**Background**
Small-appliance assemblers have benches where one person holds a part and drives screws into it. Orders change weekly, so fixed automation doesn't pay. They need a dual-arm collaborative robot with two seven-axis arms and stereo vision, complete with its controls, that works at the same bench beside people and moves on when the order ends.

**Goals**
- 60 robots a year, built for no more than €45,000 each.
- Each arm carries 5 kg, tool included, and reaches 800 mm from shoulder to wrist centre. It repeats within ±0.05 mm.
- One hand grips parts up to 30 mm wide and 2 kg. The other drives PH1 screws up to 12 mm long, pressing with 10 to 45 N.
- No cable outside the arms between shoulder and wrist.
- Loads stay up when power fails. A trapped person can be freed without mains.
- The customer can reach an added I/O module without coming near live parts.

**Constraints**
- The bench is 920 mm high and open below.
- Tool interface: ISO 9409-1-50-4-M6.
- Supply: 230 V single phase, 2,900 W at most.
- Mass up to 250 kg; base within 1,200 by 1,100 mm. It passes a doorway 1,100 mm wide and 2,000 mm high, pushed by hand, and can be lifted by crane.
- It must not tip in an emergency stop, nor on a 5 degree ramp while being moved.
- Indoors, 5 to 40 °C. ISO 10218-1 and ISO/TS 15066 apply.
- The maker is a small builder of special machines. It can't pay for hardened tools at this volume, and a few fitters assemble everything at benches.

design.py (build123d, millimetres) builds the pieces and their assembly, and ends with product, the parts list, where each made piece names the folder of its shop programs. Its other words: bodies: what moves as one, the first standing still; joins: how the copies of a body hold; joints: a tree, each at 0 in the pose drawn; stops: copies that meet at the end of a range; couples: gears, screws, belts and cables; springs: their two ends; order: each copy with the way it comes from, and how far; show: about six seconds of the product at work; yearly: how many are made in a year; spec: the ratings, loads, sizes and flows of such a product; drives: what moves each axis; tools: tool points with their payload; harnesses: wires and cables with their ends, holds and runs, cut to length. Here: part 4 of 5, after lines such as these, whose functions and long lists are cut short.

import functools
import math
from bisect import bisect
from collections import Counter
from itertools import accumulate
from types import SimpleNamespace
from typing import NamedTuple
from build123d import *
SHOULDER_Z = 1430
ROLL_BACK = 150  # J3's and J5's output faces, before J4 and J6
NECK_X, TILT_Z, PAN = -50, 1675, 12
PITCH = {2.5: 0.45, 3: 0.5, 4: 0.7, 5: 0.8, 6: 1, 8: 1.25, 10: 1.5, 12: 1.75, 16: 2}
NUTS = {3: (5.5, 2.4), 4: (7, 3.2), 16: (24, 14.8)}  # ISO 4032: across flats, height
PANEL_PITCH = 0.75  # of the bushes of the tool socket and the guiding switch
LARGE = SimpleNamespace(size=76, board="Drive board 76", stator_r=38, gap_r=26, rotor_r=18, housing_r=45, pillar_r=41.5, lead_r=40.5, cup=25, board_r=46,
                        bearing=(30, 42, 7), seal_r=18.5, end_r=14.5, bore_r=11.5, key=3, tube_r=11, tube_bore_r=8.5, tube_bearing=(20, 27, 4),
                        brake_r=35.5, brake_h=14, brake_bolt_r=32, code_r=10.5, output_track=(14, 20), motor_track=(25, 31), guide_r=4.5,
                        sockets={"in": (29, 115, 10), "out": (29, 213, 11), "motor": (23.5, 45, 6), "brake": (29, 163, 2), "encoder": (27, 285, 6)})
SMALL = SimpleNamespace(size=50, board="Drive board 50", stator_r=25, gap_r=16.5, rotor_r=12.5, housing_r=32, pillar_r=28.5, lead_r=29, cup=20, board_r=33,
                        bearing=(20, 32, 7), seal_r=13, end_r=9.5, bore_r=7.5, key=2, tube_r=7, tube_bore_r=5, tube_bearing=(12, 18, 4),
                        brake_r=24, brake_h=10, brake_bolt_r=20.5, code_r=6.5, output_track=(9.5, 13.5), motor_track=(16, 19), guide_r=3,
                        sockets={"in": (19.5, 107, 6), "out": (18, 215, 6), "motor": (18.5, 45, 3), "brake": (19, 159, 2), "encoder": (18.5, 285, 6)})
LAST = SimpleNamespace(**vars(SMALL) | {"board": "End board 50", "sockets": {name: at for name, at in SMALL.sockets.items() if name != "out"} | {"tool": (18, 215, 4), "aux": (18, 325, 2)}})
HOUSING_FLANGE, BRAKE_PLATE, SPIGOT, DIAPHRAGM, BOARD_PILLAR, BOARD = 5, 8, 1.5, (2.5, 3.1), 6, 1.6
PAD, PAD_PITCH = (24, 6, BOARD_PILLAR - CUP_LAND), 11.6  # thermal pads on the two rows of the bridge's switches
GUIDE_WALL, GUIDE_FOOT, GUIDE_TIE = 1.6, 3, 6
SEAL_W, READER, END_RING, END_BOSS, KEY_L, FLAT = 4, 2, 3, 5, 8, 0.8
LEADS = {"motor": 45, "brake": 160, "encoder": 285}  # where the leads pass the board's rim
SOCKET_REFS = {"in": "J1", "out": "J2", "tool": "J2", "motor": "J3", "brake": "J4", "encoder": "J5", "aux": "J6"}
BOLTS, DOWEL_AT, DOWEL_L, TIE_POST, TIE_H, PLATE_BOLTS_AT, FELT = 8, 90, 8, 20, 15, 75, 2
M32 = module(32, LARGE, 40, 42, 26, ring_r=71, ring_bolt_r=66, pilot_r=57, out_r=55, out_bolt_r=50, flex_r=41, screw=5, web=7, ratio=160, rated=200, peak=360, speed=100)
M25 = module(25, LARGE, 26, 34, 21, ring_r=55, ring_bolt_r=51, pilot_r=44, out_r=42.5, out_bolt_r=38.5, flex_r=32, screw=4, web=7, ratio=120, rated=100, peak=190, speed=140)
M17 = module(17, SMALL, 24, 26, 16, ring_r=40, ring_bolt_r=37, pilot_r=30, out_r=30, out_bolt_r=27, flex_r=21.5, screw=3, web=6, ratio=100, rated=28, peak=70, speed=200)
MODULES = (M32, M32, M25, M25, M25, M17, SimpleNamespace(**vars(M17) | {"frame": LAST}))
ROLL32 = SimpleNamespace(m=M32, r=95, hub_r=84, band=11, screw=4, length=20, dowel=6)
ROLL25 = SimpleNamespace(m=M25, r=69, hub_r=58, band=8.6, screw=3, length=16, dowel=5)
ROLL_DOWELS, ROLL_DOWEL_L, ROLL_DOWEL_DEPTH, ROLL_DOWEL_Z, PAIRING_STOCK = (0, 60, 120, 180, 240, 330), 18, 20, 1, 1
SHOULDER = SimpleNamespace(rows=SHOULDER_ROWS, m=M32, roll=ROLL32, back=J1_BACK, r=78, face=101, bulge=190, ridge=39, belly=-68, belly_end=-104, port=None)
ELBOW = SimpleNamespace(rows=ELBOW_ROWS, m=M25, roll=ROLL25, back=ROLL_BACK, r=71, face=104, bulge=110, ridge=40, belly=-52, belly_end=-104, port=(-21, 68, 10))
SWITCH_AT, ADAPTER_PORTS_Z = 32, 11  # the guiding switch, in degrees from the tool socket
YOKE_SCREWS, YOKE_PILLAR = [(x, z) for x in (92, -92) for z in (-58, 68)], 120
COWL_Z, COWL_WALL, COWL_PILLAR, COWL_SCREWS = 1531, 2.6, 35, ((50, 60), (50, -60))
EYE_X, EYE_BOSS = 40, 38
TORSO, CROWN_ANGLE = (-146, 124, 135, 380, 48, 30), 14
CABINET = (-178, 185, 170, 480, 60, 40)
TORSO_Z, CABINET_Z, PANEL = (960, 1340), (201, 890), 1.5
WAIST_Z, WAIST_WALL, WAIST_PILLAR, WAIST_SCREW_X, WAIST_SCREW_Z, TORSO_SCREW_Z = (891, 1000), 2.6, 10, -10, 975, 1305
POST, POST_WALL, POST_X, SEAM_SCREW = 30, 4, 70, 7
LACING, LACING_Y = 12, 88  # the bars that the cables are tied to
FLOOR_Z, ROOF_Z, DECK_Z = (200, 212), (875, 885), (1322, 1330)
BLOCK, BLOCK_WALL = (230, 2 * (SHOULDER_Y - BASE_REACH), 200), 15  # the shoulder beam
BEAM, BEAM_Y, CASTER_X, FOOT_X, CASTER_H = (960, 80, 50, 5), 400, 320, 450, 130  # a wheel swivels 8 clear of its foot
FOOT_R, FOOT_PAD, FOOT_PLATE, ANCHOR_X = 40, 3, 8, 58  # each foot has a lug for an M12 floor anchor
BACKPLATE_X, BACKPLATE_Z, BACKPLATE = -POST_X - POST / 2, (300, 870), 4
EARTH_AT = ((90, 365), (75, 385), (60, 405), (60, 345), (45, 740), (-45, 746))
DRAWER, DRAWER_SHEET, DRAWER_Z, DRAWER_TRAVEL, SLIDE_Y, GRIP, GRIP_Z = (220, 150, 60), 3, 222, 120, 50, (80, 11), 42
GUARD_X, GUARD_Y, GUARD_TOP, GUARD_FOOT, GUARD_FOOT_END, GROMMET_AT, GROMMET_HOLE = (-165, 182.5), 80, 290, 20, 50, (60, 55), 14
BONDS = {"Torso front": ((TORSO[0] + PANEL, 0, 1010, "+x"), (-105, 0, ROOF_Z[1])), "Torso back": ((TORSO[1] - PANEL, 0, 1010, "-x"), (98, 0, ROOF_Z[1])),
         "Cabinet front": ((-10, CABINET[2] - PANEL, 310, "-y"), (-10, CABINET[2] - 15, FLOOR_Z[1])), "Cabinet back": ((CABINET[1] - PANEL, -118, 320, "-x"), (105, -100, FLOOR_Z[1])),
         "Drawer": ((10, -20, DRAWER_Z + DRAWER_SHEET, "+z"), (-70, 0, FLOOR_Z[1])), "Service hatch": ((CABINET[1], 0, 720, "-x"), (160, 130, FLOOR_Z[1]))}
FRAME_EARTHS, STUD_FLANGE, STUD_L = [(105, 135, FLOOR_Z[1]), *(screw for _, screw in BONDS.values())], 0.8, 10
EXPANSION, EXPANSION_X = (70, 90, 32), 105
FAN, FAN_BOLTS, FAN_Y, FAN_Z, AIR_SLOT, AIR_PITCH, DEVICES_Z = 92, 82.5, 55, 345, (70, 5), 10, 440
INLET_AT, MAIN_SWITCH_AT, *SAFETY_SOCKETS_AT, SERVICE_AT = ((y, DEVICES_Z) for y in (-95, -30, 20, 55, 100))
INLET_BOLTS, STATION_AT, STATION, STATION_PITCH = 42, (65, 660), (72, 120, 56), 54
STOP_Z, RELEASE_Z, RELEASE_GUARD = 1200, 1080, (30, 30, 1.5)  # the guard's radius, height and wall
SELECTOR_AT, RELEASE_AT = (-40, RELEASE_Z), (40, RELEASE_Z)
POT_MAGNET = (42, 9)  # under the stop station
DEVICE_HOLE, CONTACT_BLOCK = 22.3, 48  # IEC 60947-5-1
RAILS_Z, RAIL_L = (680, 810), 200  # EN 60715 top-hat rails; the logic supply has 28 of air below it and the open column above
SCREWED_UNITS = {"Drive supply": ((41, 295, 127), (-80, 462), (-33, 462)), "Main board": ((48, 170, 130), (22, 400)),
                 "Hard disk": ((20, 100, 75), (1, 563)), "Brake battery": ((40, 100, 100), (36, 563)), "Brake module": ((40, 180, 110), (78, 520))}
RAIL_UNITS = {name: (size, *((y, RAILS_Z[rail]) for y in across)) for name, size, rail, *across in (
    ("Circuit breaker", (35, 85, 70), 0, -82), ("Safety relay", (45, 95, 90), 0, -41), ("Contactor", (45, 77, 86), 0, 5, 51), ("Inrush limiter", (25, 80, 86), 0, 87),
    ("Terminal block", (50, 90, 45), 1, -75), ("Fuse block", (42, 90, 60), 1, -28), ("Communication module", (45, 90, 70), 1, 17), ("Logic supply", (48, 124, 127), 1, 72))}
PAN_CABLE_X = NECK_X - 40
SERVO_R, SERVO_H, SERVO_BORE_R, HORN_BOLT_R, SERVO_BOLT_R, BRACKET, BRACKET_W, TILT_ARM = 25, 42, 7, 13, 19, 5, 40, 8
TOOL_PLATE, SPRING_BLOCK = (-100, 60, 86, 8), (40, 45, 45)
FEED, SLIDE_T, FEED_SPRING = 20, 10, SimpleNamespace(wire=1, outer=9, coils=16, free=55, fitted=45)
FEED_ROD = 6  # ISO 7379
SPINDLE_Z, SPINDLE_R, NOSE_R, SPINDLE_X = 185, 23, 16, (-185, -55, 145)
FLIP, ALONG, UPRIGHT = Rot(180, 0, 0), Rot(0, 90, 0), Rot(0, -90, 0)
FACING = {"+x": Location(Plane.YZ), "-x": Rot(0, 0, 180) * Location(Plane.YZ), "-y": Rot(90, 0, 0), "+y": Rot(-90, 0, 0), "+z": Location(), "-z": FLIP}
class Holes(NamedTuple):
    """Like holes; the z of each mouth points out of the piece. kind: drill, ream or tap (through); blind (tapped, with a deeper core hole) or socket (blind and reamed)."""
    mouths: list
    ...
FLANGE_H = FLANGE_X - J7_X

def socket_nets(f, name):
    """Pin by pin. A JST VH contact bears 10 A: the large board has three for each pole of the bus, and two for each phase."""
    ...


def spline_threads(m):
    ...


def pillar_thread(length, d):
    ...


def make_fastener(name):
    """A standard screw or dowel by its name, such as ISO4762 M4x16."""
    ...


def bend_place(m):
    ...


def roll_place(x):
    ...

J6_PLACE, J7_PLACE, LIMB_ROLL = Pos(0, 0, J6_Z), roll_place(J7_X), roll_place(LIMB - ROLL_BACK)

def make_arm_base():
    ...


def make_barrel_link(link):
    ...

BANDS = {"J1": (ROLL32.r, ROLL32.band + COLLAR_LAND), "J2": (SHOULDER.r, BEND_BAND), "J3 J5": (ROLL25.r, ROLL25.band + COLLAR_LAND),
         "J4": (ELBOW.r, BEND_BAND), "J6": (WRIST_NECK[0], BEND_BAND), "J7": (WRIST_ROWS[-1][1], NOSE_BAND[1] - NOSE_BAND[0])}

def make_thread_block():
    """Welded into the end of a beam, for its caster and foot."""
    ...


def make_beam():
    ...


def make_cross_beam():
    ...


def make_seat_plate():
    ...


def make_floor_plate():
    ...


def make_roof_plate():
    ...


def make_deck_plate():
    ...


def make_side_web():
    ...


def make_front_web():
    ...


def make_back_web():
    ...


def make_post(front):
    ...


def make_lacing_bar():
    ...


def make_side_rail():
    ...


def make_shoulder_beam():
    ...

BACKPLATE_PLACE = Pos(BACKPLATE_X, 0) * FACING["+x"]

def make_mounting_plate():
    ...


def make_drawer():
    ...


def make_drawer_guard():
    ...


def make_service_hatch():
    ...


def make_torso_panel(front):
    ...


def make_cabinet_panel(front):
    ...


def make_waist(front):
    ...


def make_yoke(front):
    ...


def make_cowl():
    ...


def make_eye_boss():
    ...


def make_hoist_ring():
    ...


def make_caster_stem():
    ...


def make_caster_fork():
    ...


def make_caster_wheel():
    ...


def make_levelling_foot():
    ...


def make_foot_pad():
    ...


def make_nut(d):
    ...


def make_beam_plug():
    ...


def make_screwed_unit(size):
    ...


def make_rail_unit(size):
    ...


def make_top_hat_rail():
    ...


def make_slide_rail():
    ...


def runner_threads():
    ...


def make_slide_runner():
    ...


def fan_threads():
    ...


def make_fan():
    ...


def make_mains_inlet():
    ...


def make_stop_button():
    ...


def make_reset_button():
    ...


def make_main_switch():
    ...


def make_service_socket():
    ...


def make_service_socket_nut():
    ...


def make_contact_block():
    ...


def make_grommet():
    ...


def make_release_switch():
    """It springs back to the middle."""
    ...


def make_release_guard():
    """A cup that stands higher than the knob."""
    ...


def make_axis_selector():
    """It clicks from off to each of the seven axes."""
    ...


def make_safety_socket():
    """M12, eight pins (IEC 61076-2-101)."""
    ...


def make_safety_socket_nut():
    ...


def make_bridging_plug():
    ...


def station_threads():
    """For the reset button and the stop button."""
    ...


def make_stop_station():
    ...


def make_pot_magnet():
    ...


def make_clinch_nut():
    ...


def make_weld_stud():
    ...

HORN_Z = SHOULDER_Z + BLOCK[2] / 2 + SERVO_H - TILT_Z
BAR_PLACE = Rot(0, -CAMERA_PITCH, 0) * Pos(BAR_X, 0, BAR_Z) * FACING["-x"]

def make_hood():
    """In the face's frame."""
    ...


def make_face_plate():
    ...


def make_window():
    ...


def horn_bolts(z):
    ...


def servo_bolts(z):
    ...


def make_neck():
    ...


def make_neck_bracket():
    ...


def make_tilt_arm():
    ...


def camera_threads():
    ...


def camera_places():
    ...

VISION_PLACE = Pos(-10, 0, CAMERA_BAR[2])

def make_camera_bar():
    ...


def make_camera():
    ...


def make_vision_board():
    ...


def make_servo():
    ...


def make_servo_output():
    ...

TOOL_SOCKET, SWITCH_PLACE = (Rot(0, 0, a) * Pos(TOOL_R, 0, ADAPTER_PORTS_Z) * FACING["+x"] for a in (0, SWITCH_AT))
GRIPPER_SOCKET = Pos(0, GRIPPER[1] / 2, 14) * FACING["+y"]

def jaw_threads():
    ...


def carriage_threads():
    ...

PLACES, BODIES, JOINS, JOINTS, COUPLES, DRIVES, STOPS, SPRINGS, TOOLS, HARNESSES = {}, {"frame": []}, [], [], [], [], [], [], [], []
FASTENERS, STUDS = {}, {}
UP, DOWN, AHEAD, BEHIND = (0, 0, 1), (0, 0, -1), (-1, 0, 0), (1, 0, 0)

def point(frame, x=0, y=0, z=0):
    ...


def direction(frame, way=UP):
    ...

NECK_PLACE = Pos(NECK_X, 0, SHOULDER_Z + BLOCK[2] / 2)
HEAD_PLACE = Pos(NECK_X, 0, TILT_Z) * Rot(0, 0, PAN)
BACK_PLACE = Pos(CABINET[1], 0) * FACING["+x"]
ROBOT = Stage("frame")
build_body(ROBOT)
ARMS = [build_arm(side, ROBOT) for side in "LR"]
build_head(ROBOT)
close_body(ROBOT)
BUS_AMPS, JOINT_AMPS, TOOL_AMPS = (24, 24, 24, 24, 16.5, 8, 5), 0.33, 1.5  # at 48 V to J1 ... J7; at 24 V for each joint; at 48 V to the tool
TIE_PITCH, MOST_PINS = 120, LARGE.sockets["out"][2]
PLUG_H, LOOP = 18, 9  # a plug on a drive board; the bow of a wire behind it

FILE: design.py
# The cut list: free lengths of each harness, from its first end on.
CUT = {"motor 32": [95], "motor 25": [95], "motor 17": [85], "brake 32": [55], "brake 25": [55], "brake 17": [55], "encoder 32": [50], "encoder 25": [50], "encoder 17": [45],
       "bus to J2": [50, 195, 140], "bus to J3": [50, 195, 120], "bus to J4": [50, 165, 140], "bus to J5": [50, 165, 125], "bus to J6": [55, 165, 160, 140, 40], "bus to J7": [70],
       "flange lead": [40, 120, 34], "aux branch": [50], "switch branch": [34], "socket lead": [34], "switch lead": [32], "L tool cable": [420], "R tool cable": [365],
       "Inlet": [135], "Mains": [135, 150], "Mains ab": [220], "Mains bc": [105], "Mains cd": [290],
       "Earth": [410], "Earth of supply 1": [360], "Earth of supply 2": [295], "Earth of logic supply": [205], "Earth of 0 V": [120], "Earth of frame": [335],
       "Earth of torso front": [150], "Earth of torso back": [350], "Earth of cabinet front": [140], "Earth of cabinet back": [330], "Earth of drawer": [220],
       "Earth of service hatch": [210, 420], "L drive supply": [315], "R drive supply": [355], "L contactor link": [115], "R contactor link": [150],
       "limiter": [150], "L brake module": [170], "R brake module": [145],
       "L feed": [290, 235], "R feed": [175, 240], "L feed CAN": [170], "R feed CAN": [140], "L feed safe": [160], "R feed safe": [200],
       "Coil 1": [180], "Coil 2": [230], "Mirror contact 1": [155], "Mirror contact 2": [210], "Stop signal": [235], "Stop button": [120, 300],
       "Logic supply": [300], "Main board supply": [230, 200], "Communication module supply": [160], "Safety relay supply": [305], "Fans": [195], "Fan 1": [170], "Fan 2": [110],
       "Safe rail 1": [300], "Safe rail 2": [70], "Safe rail 3": [245], "Return of head": [85], "Return of arms": [395], "Battery supply": [420], "Battery": [350],
       "Release": [230, 260], "Release switch": [75], "Release selector": [75], "Safety socket 1": [370], "Safety socket 2": [390], "Stop station": [255],
       "Disk": [240], "Ethernet": [220, 240], "Service": [150], "Drawer": [185, 105, 205],
       "Pan servo": [200, 385], "Pan servo CAN": [185], "Tilt servo": [215, 480], "Tilt servo CAN": [205],
       "Vision supply": [300, 460, 115], "Vision": [225, 450, 120], "Camera 1": [50], "Camera 2": [26]}


def end(copy, by, frame, **more):
    """A cable's end at a frame whose z is the way out."""
    return {"on": copy, "by": by, "at": point(frame), "out": direction(frame), "row": direction(frame, BEHIND), **more}


def tie(copy, frame, along=UP, **more):
    return {"tie": copy, "at": point(frame), "along": direction(frame, along), **more}


def run(name, way, cover=None):
    """Ends, holds and points in turn; each free stretch gets its length from the cut list."""
    lengths, via = iter(CUT.get(name) or CUT.get(name[2:], ())), []
    for stop, then in zip(way, way[1:]):
        via += [stop, next(lengths, 0)] if isinstance(stop, str) and not isinstance(then, int) else [stop]
    return {"via": via + way[-1:], **({"cover": cover} if cover else {})}


def pin_to_pin(wires, a="a", b="b", pins=range(1, MOST_PINS + 1), first=range(1, MOST_PINS + 1)):
    """first, pins: where the wires end at a and at b."""
    return [[net, f"{a}.{first[k]}", f"{b}.{pins[k]}", size, amps] for k, (net, size, amps) in enumerate(wires)]


def named(way):
    """The ties of a way by name, and the way with these names in it."""
    return {f"t{k}": stop for k, stop in enumerate(way) if isinstance(stop, dict)}, [f"t{k}" if isinstance(stop, dict) else stop for k, stop in enumerate(way)]


def harness(name, a, b, way, after, wires=(), cable=None, cover=None, kind=None, **more):
    """A harness with two ends; way lists its points and ties."""
    holds, stops = named(way)
    HARNESSES.append({"name": name, "after": after, "ends": {"a": a, "b": b}, "holds": holds, "runs": [run(kind or name, ["a", *stops, "b"], cover)]})
    if cable:
        cores = [[net, str(k), str(k), colour, amps] for k, (net, colour, amps) in enumerate(wires, 1)]
        HARNESSES[-1]["cables"] = [{"kind": cable[0], "d": cable[1], "from": "a", "to": "b", **({"cores": cores} if cores else {"amps": 0.4})}]
    else:
        HARNESSES[-1]["wires"] = pin_to_pin(wires, **more)


def bundle(size, amps, nets, colours):
    return [(net, f"{size} {colour}".strip(), amps) for net, colour in zip(nets.split(), colours.split())]


def supply(volts, size, amps):
    return bundle(size, amps, f"+{volts}V GND", "red black")


def can(size="AWG22 silicone"):
    return bundle(size, 0.05, "CANH CANL", "yellow green")


def bus(k):
    """The wires to a drive board's inlet, pin by pin: fine-stranded torsion wire."""
    nets = socket_nets(MODULES[k].frame, "in")
    share, safe = BUS_AMPS[k] / nets.count("GND"), round(JOINT_AMPS * (len(MODULES) - k), 1)
    sizes = {"+48V": (16, "red", share), "GND": (16, "black", share), "+24V_SAFE": (22, "orange", safe), "CANH": (22, "yellow", 0.05), "CANL": (22, "green", 0.05), "RELEASE": (22, "violet", 0.01)}
    return [(net, "AWG{} PTFE flex {}".format(*sizes[net]), sizes[net][2]) for net in nets]


def socket(unit, name, **more):
    return {"board": unit.board, "ref": SOCKET_REFS[name], **more}


def behind(unit, name, r, depth):
    """A point behind a drive board, in line with one of its sockets."""
    return point(unit.frame * Rot(0, 0, unit.m.frame.sockets[name][1]), r, 0, unit.m.board - depth)


def through(unit, name, across):
    """From a socket, round to the tie on the cable guide, into the cable tube and out at the output. across: the bundle's diameter."""
    f = unit.m.frame
    held = tie(unit.guide, unit.frame * Pos(f.guide_r - across / 2, 0, unit.m.board - BOARD - GUIDE_TIE), UP if name == "out" else DOWN)
    return [behind(unit, name, f.sockets[name][0] / 2, PLUG_H + LOOP), behind(unit, name, 0, PLUG_H), held, behind(unit, name, 0, -20), point(unit.frame)]


def wire_module(unit):
    m, f = unit.m, unit.m.frame
    (gauge, amps), phases = {32: (18, 10), 25: (18, 7), 17: (20, 3.5)}[m.size], socket_nets(f, "motor")
    colours = {"U": "red", "V": "white", "W": "black"}
    leads = (("motor", unit.motor, m.stator - m.motor_l, PLUG_H, [(net, f"AWG{gauge} PTFE flex {colours[net[-1]]}", 3 * amps / len(phases)) for net in phases]),
             ("brake", unit.brake, m.brake - f.brake_h, 10, bundle("AWG26 silicone", 0.25, "BRAKE_FEED BRAKE", "orange blue")),
             ("encoder", unit.encoder, m.cup, 10, bundle("AWG28 PTFE", 0.04, "+3V3 GND ENC_A ENC_B ENC_CLK ENC_DATA", "red black white grey yellow green")))
    for name, copy, z, plug, wires in leads:
        way = [behind(unit, name, f.lead_r + 1, 0), behind(unit, name, f.lead_r + 2, plug), behind(unit, name, (f.lead_r + f.sockets[name][0]) / 2, plug + LOOP - 2)]
        harness(f"{unit.joint} {name}", end(copy, "lead", unit.frame * Rot(0, 0, LEADS[name]) * Pos(f.lead_r, 0, z) * Rot(180, 0, 90)), socket(unit, name), way,
                unit.last, wires, kind=f"{name} {m.size}", first=[1 + list(dict.fromkeys(wires)).index(wire) for wire in wires])


def wire_arm(arm):
    units, links = arm.modules, arm.frames
    for unit in units:
        wire_module(unit)

    def post(k, place, side=1, rise=0):
        m = MODULES[k]
        return tie(arm.posts[k], links[min(k + 1, 5)] * place * Pos(side * (m.flex_r - 4), 0, m.web + TIE_H), (side, 0, rise), after=arm.posts[k])

    def inside(k, *points):
        return [point(links[k], *p) for p in points]

    def to_belly(k, link):
        floor = bend_place(link.m).position.Z + link.m.board - PLUG_H
        return [post(k - 1, roll_place(-link.back), rise=1), *inside(k, (-85, 0, link.belly + 16), (-64, -4, link.belly), (-56, -6, floor), (-40, -8, floor - LOOP))]

    def down_limb(k):
        return [post(k - 1, bend_place(MODULES[k - 1])), *inside(k, (80, 0, 72), (106, -5, 54), (110, -8, 34))]

    up_fork = [post(4, roll_place(-ROLL_BACK), -1, 0.6), *inside(5, (-100, 0, 70), (-80, 0, 100), (-50, 0, 108)), post(5, J6_PLACE, -1)]
    for k, way in enumerate((to_belly(1, SHOULDER), down_limb(2), to_belly(3, ELBOW), down_limb(4))):
        harness(f"{arm.side} bus to J{k + 2}", socket(units[k], "out"), socket(units[k + 1], "in", fitted_in_place=True), through(units[k], "out", 6.6) + way,
                units[k].last, bus(k + 1), cover="twisted", first=range(2, MOST_PINS + 1))
    (_, *fused), *others = bus(5)
    into_wrist = [{**stop, "after": arm.posts[5]} if isinstance(stop, dict) else stop for stop in reversed(through(units[5], "in", 4.4))]
    harness(f"{arm.side} bus to J6", socket(units[4], "out"), socket(units[5], "in", fitted_in_place=True), through(units[4], "out", 4.4) + up_fork + into_wrist,
            units[4].last, [("+48V_FUSED>+48V", *fused), *others], cover="twisted", first=(1, 7, 8, 9, 10, 11))
    harness(f"{arm.side} bus to J7", socket(units[5], "out"), socket(units[6], "in"), inside(6, (24, 4, -34), (34, -10, -26), (36, -17, -13)), arm.wrist_done, bus(6), cover="twisted")

    # The arm's wiring ends in two plugs at the flange, so that the adapter comes off.
    wires = {"socket": bundle("AWG22 PTFE flex", TOOL_AMPS, "+48V_FUSED GND", "red black") + bundle("AWG22 PTFE flex", 0.05, "TOOL_A TOOL_B", "yellow green"),
             "switch": bundle("AWG26 PTFE flex", 0.01, "GUIDE GND", "white grey")}
    pairs = {name: arm.tool.frame * Rot(0, 0, SWITCH_AT / 2) * Pos(-1, y, ADAPTER_PORTS_Z + 5) for name, y in (("socket", -4), ("switch", 6))}
    *out, held, into, _ = through(units[6], "tool", 3.2)

    def half(name, facing, other, **more):
        return {"body": arm.tool.body, "by": f"JST PA {len(wires[name])}", "at": point(pairs[name]), "out": direction(pairs[name] * FACING[facing]),
                "row": direction(pairs[name] * FACING["+y"]), "mates": f"{arm.side} {other}", **more}

    HARNESSES.append({"name": f"{arm.side} flange lead", "after": arm.bung,
                      "ends": {"out": socket(units[6], "tool", fitted_in_place=True), "aux": socket(units[6], "aux", fitted_in_place=True, keyed="marked AUX"),
                               **{name: half(name, "-x", f"{name} lead.a", after=arm.switch) for name in pairs}},
                      "holds": {"guide": held, "bung": {"by": arm.bung, "at": point(arm.tool.frame, z=END_BOSS + 2 - FLANGE_H), "along": direction(arm.tool.frame)}},
                      "runs": [run("flange lead", ["out", *out, "guide", into, "bung", point(pairs["socket"], -10, 0, -8), "socket"]),
                               run("aux branch", ["aux", *through(units[6], "aux", 3.2)[:2], "guide"]), run("switch branch", ["bung", point(pairs["switch"], -10, 0, -8), "switch"])],
                      "wires": pin_to_pin(wires["socket"], "out", "socket", first=(4, 3, 1, 2)) + pin_to_pin(wires["switch"], "aux", "switch")})
    for name, copy, back, pins in (("socket", arm.socket, TOOL_SOCKET * Pos(0, 0, -8), (1, 3, 2, 4)), ("switch", arm.switch, SWITCH_PLACE * Pos(0, 0, -9), (1, 2))):
        harness(f"{arm.side} {name} lead", half(name, "+x", f"flange lead.{name}", fitted_in_place=True), end(copy, "lead", arm.tool.frame * back * FLIP), [], arm.switch, wires[name], pins=pins)


# ---- cabinet: places are across, up and out from the mounting plate
UNITS = {f"{name}-{k}": (*at, size[2]) for name, (size, *places) in {**SCREWED_UNITS, **RAIL_UNITS}.items() for k, at in enumerate(places, 1)}
PANEL_DONE = f"Earth stud-{len(EARTH_AT)}"


def terminal(copy, across, up, by="ferrule", pitch=7):
    return end(copy, by, BACKPLATE_PLACE * Pos(*UNITS[copy]) * Pos(across, up), **({"pitch": pitch} if by == "ferrule" else {}))


def before(stop, depth):
    return [BACKPLATE_X + depth, *stop["at"][1:]]


def jumper(name, a, b, depth, wires=(), cable=None, ties=()):
    harness(name, a, b, [before(a, depth), *ties, before(b, depth)], PANEL_DONE, wires, cable, None if cable else "ties")


def laced(side, angle, z0, z1, across=5):
    """Ties along a lacing bar, and the lengths between them; the angle turns from the back toward the middle."""
    way = 1 if z1 > z0 else -1
    place = Pos(POST_X, side * LACING_Y) * Rot(0, 0, -side * angle) * Pos((LACING + across) / 2, 0)
    return [stop for z in range(z0, z1 + way, way * TIE_PITCH) for stop in (TIE_PITCH + 1, tie(f"Lacing bar-{1 + (side < 0)}", place * Pos(0, 0, z), (0, 0, way)))][1:]


def contacts(copy, sizes, at, by, up=0, **more):
    """The terminals of a contact block behind a panel."""
    return end(copy, by, Pos(sizes[1] - PANEL - CONTACT_BLOCK, *at) * FACING["-x"] * Pos(0, up), **more)


def wire_release():
    """The switch changes an arm's safe rail over to the battery, and feeds that arm's deck of the selector."""
    ends = {"block": terminal("Fuse block-1", 0, 28, pitch=5), "switch": contacts("Release contacts-1", TORSO, RELEASE_AT, "pluggable 3.81 7"),
            "selector": contacts("Selector contacts-1", TORSO, SELECTOR_AT, "pluggable 3.81 5")}
    holds, stops = named([before(ends["block"], 100), [45, 45, ROOF_Z[1] + 10], *laced(1, 225, 960, RELEASE_Z, 8), [35, 80, RELEASE_Z + 70], [-25, 40, RELEASE_Z + 70], [-30, 5, RELEASE_Z + 15]])
    HARNESSES.append({"name": "Release", "after": "@cabinet units", "ends": ends, "holds": {**holds, "fork": {"at": [10, 0, RELEASE_Z], "along": list(BEHIND)}},
                      "runs": [run("Release", ["block", *stops, "fork"], "braid"), run("Release switch", ["fork", "switch"]), run("Release selector", ["fork", "selector"])],
                      "wires": [*pin_to_pin(bundle("0.75 mm2 flex", 2.3, "L_FUSED L_ARM BATTERY R_ARM R_FUSED", "orange white violet grey brown"), "block", "switch"),
                                *pin_to_pin(bundle("0.5 mm2 flex", 0.02, "GND L_RELEASE R_RELEASE", "black pink blue"), "block", "selector", first=(6, 7, 8)),
                                *pin_to_pin(bundle("0.5 mm2 flex", 0.03, "L_HELD R_HELD", "red yellow"), "switch", "selector", (4, 5), (6, 7))]})


def wire_fans():
    ends = {"outlet": terminal("Terminal block-1", -12, 22, pitch=5),
            **{f"fan{k}": end(f"Fan-{k}", "KK 2", Pos(CABINET[1] - PANEL - 25, y, FAN_Z) * FACING["-x"] * Pos(37, 37)) for k, y in ((1, FAN_Y), (2, -FAN_Y))}}
    holds, stops = named([before(ends["outlet"], 130), *laced(-1, 300, 740, 380, 3.8)])
    HARNESSES.append({"name": "Fans", "after": "@cabinet back", "ends": ends, "holds": holds,
                      "runs": [run("Fans", ["outlet", *stops], "twisted"), *(run(f"Fan {k}", [stops[-1], f"fan{k}"], "twisted") for k in (1, 2))],
                      "wires": [wire for k in (1, 2) for wire in pin_to_pin(supply(24, "AWG22", 0.13), "outlet", f"fan{k}", first=(2 * k - 1, 2 * k))]})


def wire_cabinet():
    def mains(amps):
        return bundle("2.5 mm2", amps, "L N", "brown blue")

    earth = bundle("2.5 mm2", 0, "PE", "green-yellow")
    studs = [end(f"Earth stud-{k}", "ring M4", BACKPLATE_PLACE * Pos(*at) * FACING["-y" if at[1] < RAILS_Z[0] else "-x"], row=list(BEHIND)) for k, at in enumerate(EARTH_AT, 1)]
    inlet = Pos(CABINET[1] - 30, *INLET_AT) * FACING["-x"]
    breaker = terminal("Circuit breaker-1", 0, 32, pitch=17.5)
    switch = [contacts("Main switch contacts-1", CABINET, MAIN_SWITCH_AT, "ferrule", up, pitch=14, after="Fan-2") for up in (12, -12)]
    harness("Inlet", end("Mains inlet-1", "spade 6.3", inlet * Pos(0, 5), pitch=14), switch[1], [point(inlet, -10, 0, 55), point(inlet, -45, -10, 62)], "Fan-2", mains(12.5), cover="sleeve")
    harness("Mains", breaker, switch[0], [before(breaker, 110), *laced(-1, 0, 650, 530, 8)], "@cabinet back", mains(12.5), cover="sleeve")
    harness("Earth", studs[0], end("Mains inlet-1", "spade 6.3", inlet * Pos(0, -6), after="@cabinet back"), [[-50, 70, 325], [60, 20, 325], point(inlet, 0, -30, 60)], "@cabinet units", earth)
    for name, stud, lug, net in (("logic supply", studs[4], terminal("Logic supply-1", -18, -50), "PE"), ("0 V", studs[5], terminal("Terminal block-1", -18, -38), "PE>GND")):
        harness("Earth of " + name, stud, lug, [point(Pos(*before(stud, 25)), y=-32), point(Pos(*lug["at"]), 25, 0, -15)], PANEL_DONE, bundle("2.5 mm2", 0, net, "green-yellow"))
    for k, stud in enumerate(studs[1:3], 1):
        lug = terminal(f"Drive supply-{k}", 0, -150 + 20 * k)
        harness(f"Earth of supply {k}", stud, lug, [point(Pos(*before(stud, depth)), z=-22) for depth in (20, 150)] + [before(lug, 155)], PANEL_DONE, earth)
    frame = [end(f"Earth stud-{k}", "ring M4", Pos(*at) * FACING["-y"], row=list(UP)) for k, at in enumerate(FRAME_EARTHS, len(EARTH_AT) + 1)]
    harness("Earth of frame", studs[3], frame[0], [[-50, 70, 305], [100, 70, 305], [112, 95, 250]], "@cabinet units", earth)
    loops = {"Drawer": ((-105, -30, 35), (-60, -15, 45), (-28, 0, 20)), "Torso back": ((-18, -90, -60), (-18, -90, 20), (-18, -45, 10), (-15, -20, -42)),
             "Cabinet back": ((-130, -32, -50), (-110, -32, 20), (-55, -20, -10), (-25, -5, -45)), "Service hatch": ((-70, 80, -90), (-40, 60, -120), (-30, 30, -190), (-20, 0, -100))}
    for screw, (name, ((*at, facing), foot)) in zip(frame[1:], BONDS.items()):
        seat = point(Pos(*at) * FACING[facing], z=STUD_FLANGE + NUTS[4][1])
        lug = end(STUDS[name], "ring M4", Pos(*seat) * FACING["-x" if name == "Drawer" else "-z"], row=direction(FACING[facing]))
        loop = [point(Pos(*at), *p) for p in loops.get(name, ())] or [point(Pos(*at) * Pos(0, 0, -40) * FACING[facing], z=25)]
        way = [point(Pos(*foot), 0, -30, 25), *laced(1, 0, 380, 500, 3.8) * (name == "Service hatch"), *loop]
        harness("Earth of " + name.lower(), screw, lug, way, frame[-1]["on"], bundle("2.5 mm2 flex", 0, "PE", "green-yellow"))
    feeds = {"a": terminal("Circuit breaker-1", 0, -32, pitch=17.5), "b": terminal("Drive supply-1", 0, 90, pitch=10), "c": terminal("Drive supply-2", 0, 90, pitch=10), "d": terminal("Logic supply-1", -7, -50)}
    HARNESSES.append({"name": "Mains to supplies", "after": PANEL_DONE, "ends": feeds,  # a daisy chain with twin ferrules
                      "runs": [run("Mains " + a + b, [a, before(feeds[a], 155), before(feeds[b], 155), b]) for a, b in ("ab", "bc", "cd")],
                      "wires": [wire for (a, b), amps in (("ab", 12.5), ("bc", 7), ("cd", 1.3)) for wire in pin_to_pin(mains(amps), a, b)]})

    for k, (side, y) in enumerate((("L", -10), ("R", 10))):
        power = supply(48, "6 mm2 flex", BUS_AMPS[0])
        jumper(f"{side} drive supply", terminal(f"Drive supply-{k + 1}", 0, 50 - 30 * k, pitch=12), terminal("Contactor-1", y, -28, pitch=10), 175 + 12 * k, power)
        jumper(f"{side} contactor link", terminal("Contactor-1", y, 28, pitch=10), terminal("Contactor-2", y, 28, pitch=10), 120 + 16 * k, power)
        jumper(f"{side} limiter", terminal("Contactor-2", y, -28, pitch=10), terminal("Inrush limiter-1", 0, 22 + y, pitch=10), 125, power)
        jumper(f"{side} brake module", terminal("Inrush limiter-1", 0, -22 - y, pitch=10), terminal("Brake module-1", y, 70, pitch=8), 140, power)
    jumper("Logic supply", terminal("Logic supply-1", -14, 50), terminal("Terminal block-1", 0, -38), 150, supply(24, "2.5 mm2", 10.9))
    jumper("Battery supply", terminal("Terminal block-1", -12, -2), terminal("Brake battery-1", 0, 35), 150, supply(24, "0.75 mm2", 0.3))
    for name, net, size, amps, a, b, depth in (
            ("Safe rail 1", "+24V", "1.5 mm2 red", 5.8, ("Terminal block-1", -12, -18), ("Contactor-1", -16, 1), 140),
            ("Safe rail 2", "+24V_LINK", "1.5 mm2 orange", 5.8, ("Contactor-1", 16, 1), ("Contactor-2", -16, 1), 112),
            ("Safe rail 3", "+24V_SAFE", "1.5 mm2 orange", 5.8, ("Contactor-2", 16, 1), ("Fuse block-1", 8, -38), 128),
            ("Return of head", "GND", "1.5 mm2 black", 1.2, ("Terminal block-1", 18, 40), ("Fuse block-1", -8, 40), 85),
            ("Return of arms", "GND", "2.5 mm2 black", 4.6, ("Logic supply-1", -2, 50), ("Brake module-1", -10, 50), 165),
            ("Battery", "BATTERY", "0.75 mm2 violet", 2.3, ("Brake battery-1", 0, 20), ("Fuse block-1", -8, -38), 145)):
        jumper(name, terminal(*a), terminal(*b), depth, [(net, size, amps)])
    # Both safety sockets have two stop loops and the reset pair; that of the scanner or gate has its supply too.
    colours, station = "white brown green yellow grey pink blue red", "S41 S42 S51 S52 S33 S34"
    leads = bundle("0.25 mm2", 0.05, station, colours), bundle("0.25 mm2", 0.05, "S61 S62 S71 S72 S33 S34", colours) + bundle("0.25 mm2", 0.3, "GND +24V", "blue red")
    for k, (at, wires) in enumerate(zip(SAFETY_SOCKETS_AT, leads), 1):
        inputs = terminal("Safety relay-1", 0, 4 + 12 * k, pitch=5)
        harness(f"Safety socket {k}", inputs, end(f"Safety socket-{k}", "lead", Pos(CABINET[1] - 14, *at) * FACING["-x"]), [before(inputs, 150), [125, at[0], at[1] + 50]], "@cabinet back",
                wires, cover="sleeve")
    harness("Stop station", end("Stop station-1", "lead", BACK_PLACE * Pos(*STATION_AT, PANEL + POT_MAGNET[1]) * Pos(0, -STATION[1] / 2, STATION[2] / 2) * FACING["-y"]),
            end("Safety socket-1", "M12 8", BACK_PLACE * Pos(*SAFETY_SOCKETS_AT[0], 12)), [point(BACK_PLACE, 60, DEVICES_Z + 90, 70), point(BACK_PLACE, 35, DEVICES_Z + 30, 120)], "Bridging plug-1",
            [(net, colour, 0.05) for net, colour in zip(station.split(), colours.split())], ("6x0.25 black cable", 5.6))
    for k, (name, at, depth, amps) in enumerate((("Main board", (0, -60), 160, 1.8), ("Communication module", (0, -32), 95, 1.7), ("Safety relay", (-10, -36), 128, 0.6))):
        jumper(name + " supply", terminal("Terminal block-1", 12, 16 * k - 22), terminal(name + "-1", *at, "pluggable 3.81 2"), depth, supply(24, "0.75 mm2", amps),
               ties=() if k else laced(-1, 180, 700, 460))
    for k in (1, 2):
        jumper(f"Coil {k}", terminal("Safety relay-1", 11, -10 - 13 * k), terminal(f"Contactor-{k}", 0, -6), 155, bundle("0.5 mm2", 0.12, f"COIL{k} GND", "orange black"))
        jumper(f"Mirror contact {k}", terminal("Safety relay-1", 11, 16 - 13 * k), terminal(f"Contactor-{k}", 0, 8), 146, bundle("0.5 mm2", 0.02, f"LOOP{k} LOOP{k + 1}", "violet grey"))
    jumper("Disk", terminal("Main board-1", 0, 70, "USB-C"), terminal("Hard disk-1", 0, 20, "USB-C"), 175, cable=("USB cable", 4))
    jumper("Ethernet", terminal("Main board-1", 10, 30, "RJ45"), terminal("Communication module-1", 0, -10, "RJ45"), 185, cable=("Cat6 cable", 4), ties=laced(1, 300, 590, 710, 4))
    relay = terminal("Safety relay-1", 0, 40)
    harness("Stop button", relay, contacts("Stop contacts-1", TORSO, (0, STOP_Z), "pluggable 3.81 4"),
            [before(relay, 120), *laced(-1, 225, 780, 1140), [35, -75, STOP_Z + 40], [-25, -45, STOP_Z + 50], [-15, -5, STOP_Z + 5]], "@cabinet units",
            bundle("0.5 mm2 flex", 0.05, "S11 S12 S21 S22", "yellow orange violet grey"), cover="sleeve")
    jumper("Stop signal", terminal("Safety relay-1", -11, -8), terminal("Communication module-1", 12, 8), 112, bundle("0.5 mm2", 0.02, "STOP GND", "white black"))
    port = terminal("Main board-1", 10, -25, "RJ45")
    harness("Service", port, end("Service socket-1", "RJ45", Pos(CABINET[1] - 30, *SERVICE_AT) * FACING["-x"], after="@cabinet back"), [], "@cabinet units", cable=("Cat6 cable", 4))
    gateway, drawer = terminal("Communication module-1", -13, 10, "JST XH 4"), Pos(EXPANSION_X - EXPANSION[1] / 2, -22, DRAWER_Z + 22) * FACING["-x"]
    grommet = {"by": "Grommet-1", "at": [*GROMMET_AT, GUARD_TOP], "along": list(DOWN)}
    harness("Drawer", gateway, end("Expansion module-1", "JST XH 4", drawer, fitted_in_place=True), [before(gateway, 120), *laced(1, 180, 740, 380), grommet, [25, 52, 262], [-12, 15, 258], point(drawer, 0, 6, 40)], "@cabinet units",
            supply(24, "AWG22 silicone", 0.3) + can(), cover="braid")


def feed(name, power, load, way, after, wires, cover, branches):
    """A supply, and branches that join it at its ties: each with its name, end, tie and pins at the load."""
    holds, stops = named(way)
    ends, runs = {"power": power, "load": load}, [run(name, ["power", *stops, "load"], cover)]
    rows = pin_to_pin(wires[:-sum(len(pins) for *_, pins in branches)], "power", "load")
    for branch, start, joint, pins in branches:
        ends[branch] = start
        runs.append(run(f"{name} {branch}", [branch, before(start, 115), list(holds)[joint]], "twisted"))
        rows += pin_to_pin([wires[pin - 1] for pin in pins], branch, "load", pins)
    HARNESSES.append({"name": name, "after": after, "ends": ends, "holds": holds, "runs": runs, "wires": rows})


def feed_arm(arm, side):
    first, power = arm.modules[0], terminal("Brake module-1", 0, 20 * side, "pluggable 5.08 6")
    way = [before(power, 160), [POST_X, 72 * side, 620], *laced(side, 90, 660, 1260, 7), [20, 40 * side, DECK_Z[0]], [10, 35 * side, SHOULDER_Z - 50], behind(first, "in", LARGE.sockets["in"][0], PLUG_H + 30)]
    feed(f"{arm.side} feed", power, socket(first, "in"), way, first.fitted, bus(0), "braid",
         [("safe", terminal("Fuse block-1", 9 * side, 14), 2, (7, 10)), ("CAN", terminal("Communication module-1", 10 * side, 36, "JST XH 2"), 2, (8, 9))])


def wire_head():
    top, servo = SHOULDER_Z + BLOCK[2] / 2, bundle("AWG26 silicone", 0.6, "+24V_SAFE GND", "orange black") + can("AWG26 silicone")

    def rise(side, angle, z, x):
        return [*laced(side, angle, z, 1260, 2.7), [-angle / 10, side * 22, DECK_Z[1]], [x, 0, top - 45], [x, 0, top - 4]]

    def ahead(x):
        """A tie in the neck keeps the twist of the pan from the bow of the tilt."""
        return [*neck, tie("Neck bracket-1", HEAD_PLACE * Pos(x, SERVO_H / 2 - 1.2, -66)), point(HEAD_PLACE, x - 14, 12, -46), point(HEAD_PLACE, -38, x, -44)]

    neck = [point(HEAD_PLACE, z=HORN_Z + 12)]
    servos = (("Pan servo", NECK_PLACE * Pos(-SERVO_R, 0, 12) * FACING["-x"], rise(-1, 180, 900, PAN_CABLE_X)),
              ("Tilt servo", HEAD_PLACE * Pos(0, 6, -SERVO_R) * FLIP, rise(-1, 0, 900, NECK_X) + neck))
    for k, (name, place, way) in enumerate(servos, 1):
        power, data = terminal("Fuse block-1", 0, 14 - 16 * k), terminal("Communication module-1", 20 * k - 30, 22, "JST PH 2")
        feed(name, power, end(f"Head servo-{k}", "JST GH 4", place), [before(power, 135), *way], f"Head servo-{k}", servo, "twisted", [("CAN", data, 0, (3, 4))])
    computer, vision = terminal("Main board-1", -10, 0, "RJ45"), HEAD_PLACE * BAR_PLACE * VISION_PLACE * Pos(0, 0, 4)
    outlet = terminal("Terminal block-1", 12, 26)
    harness("Vision supply", outlet, end("Vision board-1", "JST GH 2", vision * Pos(12, -22) * FACING["-y"]), [before(outlet, 140), *rise(1, 270, 900, NECK_X), *ahead(-6)], "Neck bracket-1",
            supply(24, "AWG26 silicone", 0.4), cover="twisted")
    harness("Vision", computer, end("Vision board-1", "JST GH 4", vision * Pos(0, -22) * FACING["-y"], keyed="marked LAN"), [before(computer, 195), *rise(1, 0, 540, NECK_X), *ahead(0)], "Neck bracket-1",
            bundle("AWG28 PTFE", 0.02, "TX+ TX- RX+ RX-", "yellow orange white blue"), cover="twisted")
    HARNESSES[-1]["wires"][3][1] = "a.6"  # 100BASE-TX as a star quad, on pins 1, 2, 3 and 6
    for k, (place, side, facing) in enumerate(zip(camera_places(), (1, -1), ("+x", "-x")), 1):
        camera = HEAD_PLACE * BAR_PLACE * place * Pos(0, -14.5, 5) * FACING["-y"]
        harness(f"Camera {k}", end("Vision board-1", "JST GH 4", vision * Pos(28 * side, -17) * FACING[facing]), end(f"Camera-{k}", "JST GH 4", camera), [point(camera, -8 * side, 0, 13)], "Vision board-1",
                bundle("AWG28 PTFE", 0.2, "+5V D- D+ GND", "red white green black"), cover="twisted")


def wire_tool(arm, plug, colour, loop):
    """The cable that hangs between the tool socket and the tool."""
    a, b = (end(on, "M8 4", PLACES["Tool plug"][int(drawn[-1]) - 1] * Pos(0, 0, 34), drawn=drawn) for on, drawn in ((arm.socket, arm.plug), plug))
    cores = [("+48V_FUSED", "brown", 1.5), ("TOOL_A", "white", 0.05), ("GND", "blue", 1.5), ("TOOL_B", "black", 0.05)]
    harness(f"{arm.side} tool cable", a, b, [point(arm.tool.frame, *p) for p in loop], plug[1], cores, (f"4x0.34 {colour} robot cable", 5.2))


wire_cabinet()
wire_release()
wire_fans()
wire_head()
for robot_arm, hand in zip(ARMS, (-1, 1)):
    feed_arm(robot_arm, hand)
    wire_arm(robot_arm)
wire_tool(ARMS[0], ("Gripper-1", "Tool plug-3"), "white", ((145, 10, 12), (148, 69, 15), (104, 135, 22), (22, 174, 30)))
wire_tool(ARMS[1], ("Spindle-1", "Tool plug-4"), "black", ((189, 67, 30), (244, 39, 100), (224, 9, 160)))

# ================================================================ list of pieces
WHITE, DARK, GREY, METAL = "#f1f1ef paint", "#2f3134 paint", "#6a6d71 paint", "aluminium"
# length, stud, thread
PILLARS = {f"Pillar M3x{BOARD_PILLAR}": (BOARD_PILLAR, 6, 3), **{f"Pillar M4x{length}": (length, 8, 4) for length in (WAIST_PILLAR, COWL_PILLAR, YOKE_PILLAR)}}
# Cap screws are of class 12.9. Every screw and pillar in arms, tools and head is set with medium threadlocker.
PIECES = {**FASTENERS, **{f"Nut M{d}": {"bought": f"ISO4032 M{d}"} for d in NUTS}, "Earth stud": {"bought": "ISO4762 M4x6"}, "Clinch nut M4": {"bought": "CLINCH M4"}}


def made(material, finish, *names):
    PIECES.update({name: {"folder": name.lower().replace(" ", "_"), "material": material, "finish": finish} for name in names})


def thread(male, d, z0, z1, pitch=0):
    return [{"male": male, "d": d, "pitch": pitch or PITCH[d], "from": [0, 0, z0], "to": [0, 0, z1]}]


def tapped(holes, pitch=0):
    return [{"male": False, "d": holes.d, "pitch": pitch or PITCH[holes.d], "from": point(p), "to": point(p, z=-holes.depth)} for p in holes.mouths]


def bought(name, what, finish, grams, threads=()):
    PIECES[name] = {"bought": what, "finish": finish, "grams": grams, **({"threads": threads} if threads else {})}


made("aluminium A356", WHITE, "Shoulder", "Upper arm", "Elbow", "Forearm", "Wrist fork", "Wrist housing")
made("aluminium A356", DARK, "Arm base")
made("PA12", WHITE, "Shoulder cover", "Elbow cover", "Limb cover", "Fork cover", "Hood")
made("PA12", DARK, "Wrist cap", "Neck")
made("PA12", "#505357 paint", "Face plate")
made("acrylic", "#17181b plastic", "Window")  # smoked
made("ABS", WHITE, "Yoke front", "Yoke back", "Waist front", "Waist back")
made("ABS", "#45484c paint", "Cowl")
made("rubber NBR", "black rubber", *("Band " + joint for joint in BANDS))
made("mild steel S235", GREY, "Seat plate", "Beam", "Cross beam", "Floor plate", "Roof plate", "Deck plate", "Front post", "Rear post", "Side rail", "Lacing bar", "Thread block")
made("steel DC01", GREY, "Side web", "Back web")
made("steel DC01", "zinc steel", "Front web", "Drawer guard")
made("steel DC01", DARK, "Torso front", "Torso back")
made("steel DC01", WHITE, "Cabinet front", "Cabinet back", "Service hatch", "Drawer")
made("mild steel S235", "zinc steel", "Mounting plate")
made("aluminium 5052-H32", METAL, "Neck bracket")
made("spring steel", "steel", "Feed spring")
made("FR4", "green", LARGE.board, SMALL.board, LAST.board)
made("aluminium 6061-T6", WHITE, "Nose ring")
made("aluminium 6061-T6", "black anodised aluminium", "Finger")
made("aluminium 6061-T6", METAL, "Shoulder beam", "Eye boss", "Tilt arm", "Camera bar", "Tool flange", "Tool adapter", "Tool plate", "Feed slide", "Spring block", "Spindle clamp", "Output hub 32", "Output hub 25")

for m, unit_grams, motor, motor_grams in ((M32, (1750, 1000, 340), "1.9 N m 530 W", (500, 160)), (M25, (810, 460, 170), "1.2 N m 350 W", (310, 90)),
                                          (M17, (370, 200, 60), "0.4 N m 140 W", (115, 35))):
    made("aluminium 6061-T6", METAL, f"Motor housing {m.size}", f"Cable tube {m.size}", f"End ring {m.size}")
    made("alloy steel 42CrMo4", "steel", f"Motor shaft {m.size}")
    reducer = f"hollow strain wave reducer size {m.size}, {m.ratio}:1, with crossed roller bearing"
    bought(f"Flexspline {m.size}", reducer, "steel", unit_grams[0])
    bought(f"Circular spline {m.size}", reducer, "steel", unit_grams[1], tapped(spline_threads(m)))
    bought(f"Wave generator {m.size}", reducer, "steel", unit_grams[2])
    for name, finish, grams in zip(("Stator", "Rotor"), ("copper", "steel"), motor_grams):
        bought(f"{name} {m.size}", f"frameless brushless motor {m.frame.size} x {m.motor_l}, 48 V {motor}", finish, grams)
for f, torque, brake_grams, numbers, bearing_grams, encoder_grams in ((LARGE, 2.5, 290, ("6806-2Z C3", 6704), (24, 6), (38, 12, 15)), (SMALL, 0.6, 95, ("6804-2Z C3", 6701), (18, 3), (16, 6, 7))):
    made("aluminium 6061-T6", METAL, f"Brake plate {f.size}", f"Encoder cup {f.size}")
    made("PA12", "white plastic", f"Cable guide {f.size}")
    bought(f"Brake {f.size}", f"spring-applied brake 24 V 6 W {torque} N m", "blackened steel", brake_grams)
    bought(f"Brake disc {f.size}", f"spring-applied brake 24 V 6 W {torque} N m", "steel", brake_grams // 10)
    bought(f"Motor code ring {f.size}", f"incremental magnetic encoder ring {2 * f.motor_track[1]}, bore {2 * f.end_r:g}", "blackened steel", encoder_grams[0])
    bought(f"Output code ring {f.size}", f"absolute magnetic encoder ring {2 * f.output_track[1]:g}, bore {2 * f.code_r:g}", "blackened steel", encoder_grams[1])
    bought(f"Encoder reader {f.size}", f"dual encoder read head {2 * f.stator_r}, 3.3 V, with lead", "green plastic", encoder_grams[2])
    bought(f"Shaft seal {f.size}", f"NBR lip seal {f.bearing[0]} x {2 * f.seal_r:g} x {SEAL_W}", "black rubber", 3)
    bought(f"Felt ring {f.size}", f"felt ring {2 * f.tube_r} x {2 * f.end_r:g} x {FELT}", "grey felt", round(f.tube_r / 60, 1))
    PIECES[f"Felt ring {f.size}"]["material"] = "felt"
    bought(f"Key {f.size}", f"parallel key DIN 6885 A {f.key} x {f.key} x {KEY_L}", "steel", round(0.06 * f.key ** 2, 1))
    for name, sizes, number, grams in zip(("Shaft bearing", "Tube bearing"), (f.bearing, f.tube_bearing), numbers, bearing_grams):
        for ring, share in (("outer", 2 / 3), ("inner", 1 / 3)):
            bought(f"{name} {f.size} {ring}", "ball bearing {}, {} x {} x {}".format(number, *sizes), "steel", round(grams * share))

for name, (length, stud, d) in PILLARS.items():
    bought(name, f"hexagon spacer M{d} x {length}, stud {stud}", "zinc steel", round(0.018 * d * d * length + 0.5, 1), thread(True, d, 0, -stud) + tapped(pillar_thread(length, d)))
for roll in (ROLL32, ROLL25):
    bought(f"Pull dowel {roll.dowel}", f"dowel pin DIN 7979 {roll.dowel} m6 x {ROLL_DOWEL_L}", "steel", round(0.1 * roll.dowel ** 2, 1))

bought("Diamond pin", f"diamond locating pin {M17.screw} x {DOWEL_L}, hardened, with press shank", "steel", 0.4)
bought("Tie post", f"grooved anchor post M3 x {TIE_POST}, stud 6", "zinc steel", 3.4, thread(True, 3, 0, -6))
bought("Thermal pad", "self-adhesive thermal gap pad {} x {} x {}, 6 W/mK".format(*PAD), "grey rubber", 1.5)
PIECES["Thermal pad"]["material"] = "silicone"
bought("Beam plug", "ribbed tube plug 80 x 50", "black plastic", 25)
bought("Caster", "swivel caster 100, stem M12, 150 kg", "zinc steel", 160, thread(True, 12, CASTER_H, CASTER_H + 20))
bought("Caster fork", "swivel caster 100, stem M12, 150 kg", "zinc steel", 360)
bought("Caster wheel", "swivel caster 100, stem M12, 150 kg", "dark grey plastic", 330)
bought("Levelling foot", "levelling foot 80, M16 x 125, with floor lug", "zinc steel", 440, thread(True, 16, 34, 159))
bought("Foot pad", f"self-adhesive anti-slip rubber pad {2 * FOOT_R} x {FOOT_PAD}", "black rubber", 18)
PIECES["Foot pad"]["material"] = "rubber NBR"
bought("Hoist ring", "swivel hoist ring M12, 1 t", "zinc steel", 190, thread(True, 12, 0, -EYE_BOSS - 14))
bought("Top-hat rail", "top-hat rail 35 x 7.5 x 200", "zinc steel", 65)
bought("Drive supply", "power supply 230 V to 48 V 2000 W", METAL, 1950)
bought("Logic supply", "rail power supply 230 V to 24 V 360 W, with clip", METAL, 830)
bought("Main board", "fanless industrial computer 24 V 35 W", "dark grey paint", 1300)
bought("Hard disk", "2.5 inch hard disk in a cage", METAL, 180)
bought("Brake module", "two-channel braking energy absorber 48 V, each outlet with a fuse of 25 A", METAL, 900)
bought("Brake battery", "NiMH buffer battery 24 V 2 Ah, with charger and a fuse of 4 A", "dark grey plastic", 650)
bought("Circuit breaker", "two-pole circuit breaker 230 V 16 A, with clip", "white plastic", 220)
bought("Contactor", "four-pole safety contactor 32 A, coil 24 V, with a make contact of 10 A, a mirror contact and clip", "light grey plastic", 480)
bought("Inrush limiter", "two-channel DC inrush limiter 48 V 30 A, 10 ohms bridged after 0.1 s, with clip", "light grey plastic", 180)
bought("Terminal block", "terminal block 24 V with one outlet fused at 10 A and the others at 2 A, with clip", "light grey plastic", 110)
bought("Fuse block", "terminal block 24 V with two outlets fused at 4 A and two at 2 A, with clip", "light grey plastic", 80)
bought("Communication module", "Ethernet to four-channel CAN FD gateway 24 V, with terminators and clip", "dark grey plastic", 220)
bought("Safety relay", "safety relay 24 V with three two-channel inputs and delayed contacts, with clip", "yellow plastic", 300)
bought("Expansion module", "CAN input and output module 24 V", "dark grey plastic", 300)
bought("Slide rail", "drawer slide 220 with hold-in detent", "zinc steel", 190)
bought("Slide runner", "drawer slide 220 with hold-in detent", "zinc steel", 80, tapped(runner_threads()))
bought("Fan", "fan 92 x 25, 24 V 3 W", "black plastic", 95, tapped(fan_threads()))
bought("Mains inlet", "mains inlet C20 230 V 16 A", "black plastic", 25)
bought("Stop button", "emergency stop mushroom head 40", "red plastic", 40, thread(True, 22, 0, -14, 1))
bought("Stop contacts", "emergency stop contact block, two break contacts, 24 V 2 A, with plug-in terminals", "black plastic", 45, thread(False, 22, 0, -15, 1))
bought("Reset button", "push button head 22, flush", "blue plastic", 20, thread(True, 22, 0, -14, 1))
bought("Release switch", "selector switch head 22, three positions, sprung to the middle", "black plastic", 25, thread(True, 22, 0, -14, 1))
bought("Release contacts", "selector contact block, two change-over and two make contacts, 24 V 6 A, with plug-in terminals", "black plastic", 60, thread(False, 22, 0, -15, 1))
bought("Release guard", "protective shroud 60 for a switch head 22", "yellow plastic", 14)
bought("Axis selector", "rotary step switch 22, eight positions, two decks with resistor chains of 1k2, 24 V 0.5 A", "black plastic", 30, thread(True, 22, 0, -14, 1))
bought("Selector contacts", "rotary step switch 22, eight positions, two decks with resistor chains of 1k2, 24 V 0.5 A", "black plastic", 55, thread(False, 22, 0, -15, 1))
bought("Safety socket", "M12 panel socket, eight pins, 30 V 2 A, with leads", "nickel", 20, thread(True, 16, 0, -14, 1.5) + thread(False, 12, 12, 3, 1))
bought("Safety socket nut", "M12 panel socket, eight pins, 30 V 2 A, with leads", "nickel", 4, thread(False, 16, 0, -3, 1.5))
bought("Bridging plug", "M12 bridging plug", "black plastic", 12, thread(True, 12, 0, -8, 1))
bought("Stop station", "two-button control box with two break contacts and a make contact, 24 V 2 A, and a coiled lead of 5 m", "yellow plastic", 380,
       tapped(station_threads(), 1) + thread(False, 6, 0, 10))
bought("Pot magnet", "ferrite pot magnet {} x {}, stud M6".format(*POT_MAGNET), "zinc steel", 65, thread(True, 6, 0, 8))
bought("Grommet", f"slit rubber strain relief grommet {GROMMET_HOLE}", "black rubber", 1.5)
PIECES["Grommet"]["material"] = "rubber NBR"
bought("Main switch", "two-pole rotary main switch 230 V 20 A, lockable", "red plastic", 35, thread(True, 22, 0, -14, 1))
bought("Main switch contacts", "two-pole rotary main switch 230 V 20 A, lockable", "black plastic", 70, thread(False, 22, 0, -15, 1))
bought("Service socket", "RJ45 panel coupler 22", "black plastic", 15, thread(True, 22, 0, -30, 1))
bought("Service socket nut", "RJ45 panel coupler 22", "black plastic", 3, thread(False, 22, 0, -6, 1))
bought("Weld stud", f"weld stud M4 x {STUD_L}, ISO 13918 PT", "steel", 1, thread(True, 4, STUD_FLANGE, STUD_FLANGE + STUD_L))
bought("Head servo", "hollow geared servo actuator 50, 24 V 2 N m, with brake", "black anodised aluminium", 220, tapped(Holes(servo_bolts(0), 3, 7)))
bought("Head servo output", "hollow geared servo actuator 50, 24 V 2 N m, with brake", "steel", 45, tapped(Holes(horn_bolts(SERVO_H), 3, 7)))
bought("Camera", "board camera 29 x 29 with M12 lens, 5 V", "black plastic", 35, tapped(camera_threads()))
bought("Vision board", "stereo vision processor module 24 V 8 W on a heat spreader", "green plastic", 60, tapped(camera_threads()))
bought("Guiding switch", "momentary toggle switch M12 with rubber boot, 24 V 1 A", "black rubber", 30, thread(True, 12, 0, -9, PANEL_PITCH))
bought("Tool socket", "M8 panel socket, four pins, 60 V 4 A, with leads", "nickel", 10, thread(True, 10, 0, -8, PANEL_PITCH) + thread(False, 8, 10, 2, 1))
bought("Tool plug", "M8 plug, four pins, 60 V 4 A", "black plastic", 10, thread(True, 8, 0, -7, 1))
bought("Gripper", "parallel servo gripper with rack set, 48 V 100 N, RS-485", "#45484c paint", 780, tapped(Holes([GRIPPER_SOCKET], 8, 8), 1))
bought("Gripper pinion", "parallel servo gripper with rack set, 48 V 100 N, RS-485", "steel", 15)
bought("Gripper jaw", "parallel servo gripper with rack set, 48 V 100 N, RS-485", "blackened steel", 50, tapped(jaw_threads()))
bought("Spindle", "servo screwdriver spindle motor with drive, 48 V 2 N m, RS-485", "#9a9da0 paint", 750, thread(False, 8, SPINDLE_X[2], SPINDLE_X[2] - 8, 1))
bought("Spindle chuck", "servo screwdriver spindle motor with drive, 48 V 2 N m, RS-485", "steel", 20)
bought("Chuck magnet", "neodymium disc magnet 6 x 3", "nickel", 0.6)
bought("Spindle bit", "screwdriver bit PH1 x 50, hardened", "blackened steel", 9)
bought("Feed rail", "miniature linear ball guide MGN15H, rail 110", "steel", 115)
bought("Feed carriage", "miniature linear ball guide MGN15H, rail 110", "steel", 92, tapped(carriage_threads()))
bought("Feed rod", f"shoulder screw ISO 7379 {FEED_ROD} x {FEED + SPRING_BLOCK[0]}, M5", "steel", 17, thread(True, 5, 0, -9.5))
bought("Cable bung", "slit rubber cable seal 22", "black rubber", 1.5)
PIECES["Cable bung"]["material"] = "rubber NBR"


def copies(name, piece):
    return [place * piece for place in PLACES[name]]


if __name__ == "__main__":
    assembly = Compound(children=[
        *copies("Seat plate", make_seat_plate()),  # Seat plate
        *copies("Beam", make_beam()),  # Beam
        *copies("Cross beam", make_cross_beam()),  # Cross beam
        *copies("Beam plug", make_beam_plug()),  # Beam plug
        *copies("Caster", make_caster_stem()),  # Caster
        *copies("Caster fork", make_caster_fork()),  # Caster fork
        *copies("Caster wheel", make_caster_wheel()),  # Caster wheel
        *copies("Levelling foot", make_levelling_foot()),  # Levelling foot
        *copies("Foot pad", make_foot_pad()),  # Foot pad
        *copies("Thread block", make_thread_block()),  # Thread block
        *copies("Nut M3", make_nut(3)),  # Nut M3
        *copies("Nut M4", make_nut(4)),  # Nut M4
        *copies("Nut M16", make_nut(16)),  # Nut M16
        *copies("Weld stud", make_weld_stud()),  # Weld stud
        *copies("Floor plate", make_floor_plate()),  # Floor plate
        *copies("Front post", make_post(True)),  # Front post
        *copies("Rear post", make_post(False)),  # Rear post
        *copies("Roof plate", make_roof_plate()),  # Roof plate
        *copies("Side rail", make_side_rail()),  # Side rail
        *copies("Side web", make_side_web()),  # Side web
        *copies("Front web", make_front_web()),  # Front web
        *copies("Back web", make_back_web()),  # Back web
        *copies("Lacing bar", make_lacing_bar()),  # Lacing bar
        *copies("Deck plate", make_deck_plate()),  # Deck plate
        *copies("Shoulder beam", make_shoulder_beam()),  # Shoulder beam
        *copies("Mounting plate", make_mounting_plate()),  # Mounting plate
        *copies("Top-hat rail", make_top_hat_rail()),  # Top-hat rail
        *copies("Circuit breaker", make_rail_unit(RAIL_UNITS["Circuit breaker"][0])),  # Circuit breaker
        *copies("Contactor", make_rail_unit(RAIL_UNITS["Contactor"][0])),  # Contactor
        *copies("Inrush limiter", make_rail_unit(RAIL_UNITS["Inrush limiter"][0])),  # Inrush limiter
        *copies("Logic supply", make_rail_unit(RAIL_UNITS["Logic supply"][0])),  # Logic supply
        *copies("Terminal block", make_rail_unit(RAIL_UNITS["Terminal block"][0])),  # Terminal block
        *copies("Fuse block", make_rail_unit(RAIL_UNITS["Fuse block"][0])),  # Fuse block
        *copies("Communication module", make_rail_unit(RAIL_UNITS["Communication module"][0])),  # Communication module
        *copies("Safety relay", make_rail_unit(RAIL_UNITS["Safety relay"][0])),  # Safety relay
        *copies("Drive supply", make_screwed_unit(SCREWED_UNITS["Drive supply"][0])),  # Drive supply
        *copies("Main board", make_screwed_unit(SCREWED_UNITS["Main board"][0])),  # Main board
        *copies("Hard disk", make_screwed_unit(SCREWED_UNITS["Hard disk"][0])),  # Hard disk
        *copies("Brake battery", make_screwed_unit(SCREWED_UNITS["Brake battery"][0])),  # Brake battery
        *copies("Brake module", make_screwed_unit(SCREWED_UNITS["Brake module"][0])),  # Brake module
        *copies("Earth stud", make_fastener("ISO4762 M4x6")),  # Earth stud
        *copies("Expansion module", make_screwed_unit(EXPANSION)),  # Expansion module
        *copies("Slide rail", make_slide_rail()),  # Slide rail
        *copies("Slide runner", make_slide_runner()),  # Slide runner
        *copies("Drawer", make_drawer()),  # Drawer
        *copies("Drawer guard", make_drawer_guard()),  # Drawer guard
        *copies("Grommet", make_grommet()),  # Grommet
        *copies("Fan", make_fan()),  # Fan
        *copies("Mains inlet", make_mains_inlet()),  # Mains inlet
        *copies("Stop button", make_stop_button()),  # Stop button
        *copies("Reset button", make_reset_button()),  # Reset button
        *copies("Release switch", make_release_switch()),  # Release switch
        *copies("Release guard", make_release_guard()),  # Release guard
        *copies("Axis selector", make_axis_selector()),  # Axis selector
        *copies("Safety socket", make_safety_socket()),  # Safety socket
        *copies("Safety socket nut", make_safety_socket_nut()),  # Safety socket nut
        *copies("Bridging plug", make_bridging_plug()),  # Bridging plug
        *copies("Stop station", make_stop_station()),  # Stop station
        *copies("Pot magnet", make_pot_magnet()),  # Pot magnet
        *copies("Main switch", make_main_switch()),  # Main switch
        *copies("Service socket", make_service_socket()),  # Service socket
        *copies("Service socket nut", make_service_socket_nut()),  # Service socket nut
        *copies("Torso front", make_torso_panel(True)),  # Torso front
        *copies("Torso back", make_torso_panel(False)),  # Torso back
        *copies("Cabinet front", make_cabinet_panel(True)),  # Cabinet front
        *copies("Cabinet back", make_cabinet_panel(False)),  # Cabinet back
        *copies("Service hatch", make_service_hatch()),  # Service hatch
        *copies("Clinch nut M4", make_clinch_nut()),  # Clinch nut M4
        *copies("Waist front", make_waist(True)),  # Waist front
        *copies("Waist back", make_waist(False)),  # Waist back
        *copies("Yoke front", make_yoke(True)),  # Yoke front
        *copies("Yoke back", make_yoke(False)),  # Yoke back
        *copies("Cowl", make_cowl()),  # Cowl
        *copies("Eye boss", make_eye_boss()),  # Eye boss
        *copies("Hoist ring", make_hoist_ring()),  # Hoist ring
        *copies("Neck", make_neck()),  # Neck
        *copies("Neck bracket", make_neck_bracket()),  # Neck bracket
        *copies("Tilt arm", make_tilt_arm()),  # Tilt arm
        *copies("Hood", make_hood()),  # Hood
        *copies("Face plate", make_face_plate()),  # Face plate
        *copies("Window", make_window()),  # Window
        *copies("Camera bar", make_camera_bar()),  # Camera bar
        *copies("Camera", make_camera()),  # Camera
        *copies("Vision board", make_vision_board()),  # Vision board
        *copies("Stop contacts", make_contact_block()),  # Stop contacts
        *copies("Release contacts", make_contact_block()),  # Release contacts
        *copies("Selector contacts", make_contact_block()),  # Selector contacts
        *copies("Main switch contacts", make_contact_block()),  # Main switch contacts
        *copies("Head servo", make_servo()),  # Head servo
        *copies("Head servo output", make_servo_output()),  # Head servo output
        *copies("Arm base", make_arm_base()),  # Arm base
        *copies("Shoulder", make_barrel_link(SHOULDER)),  # Shoulder
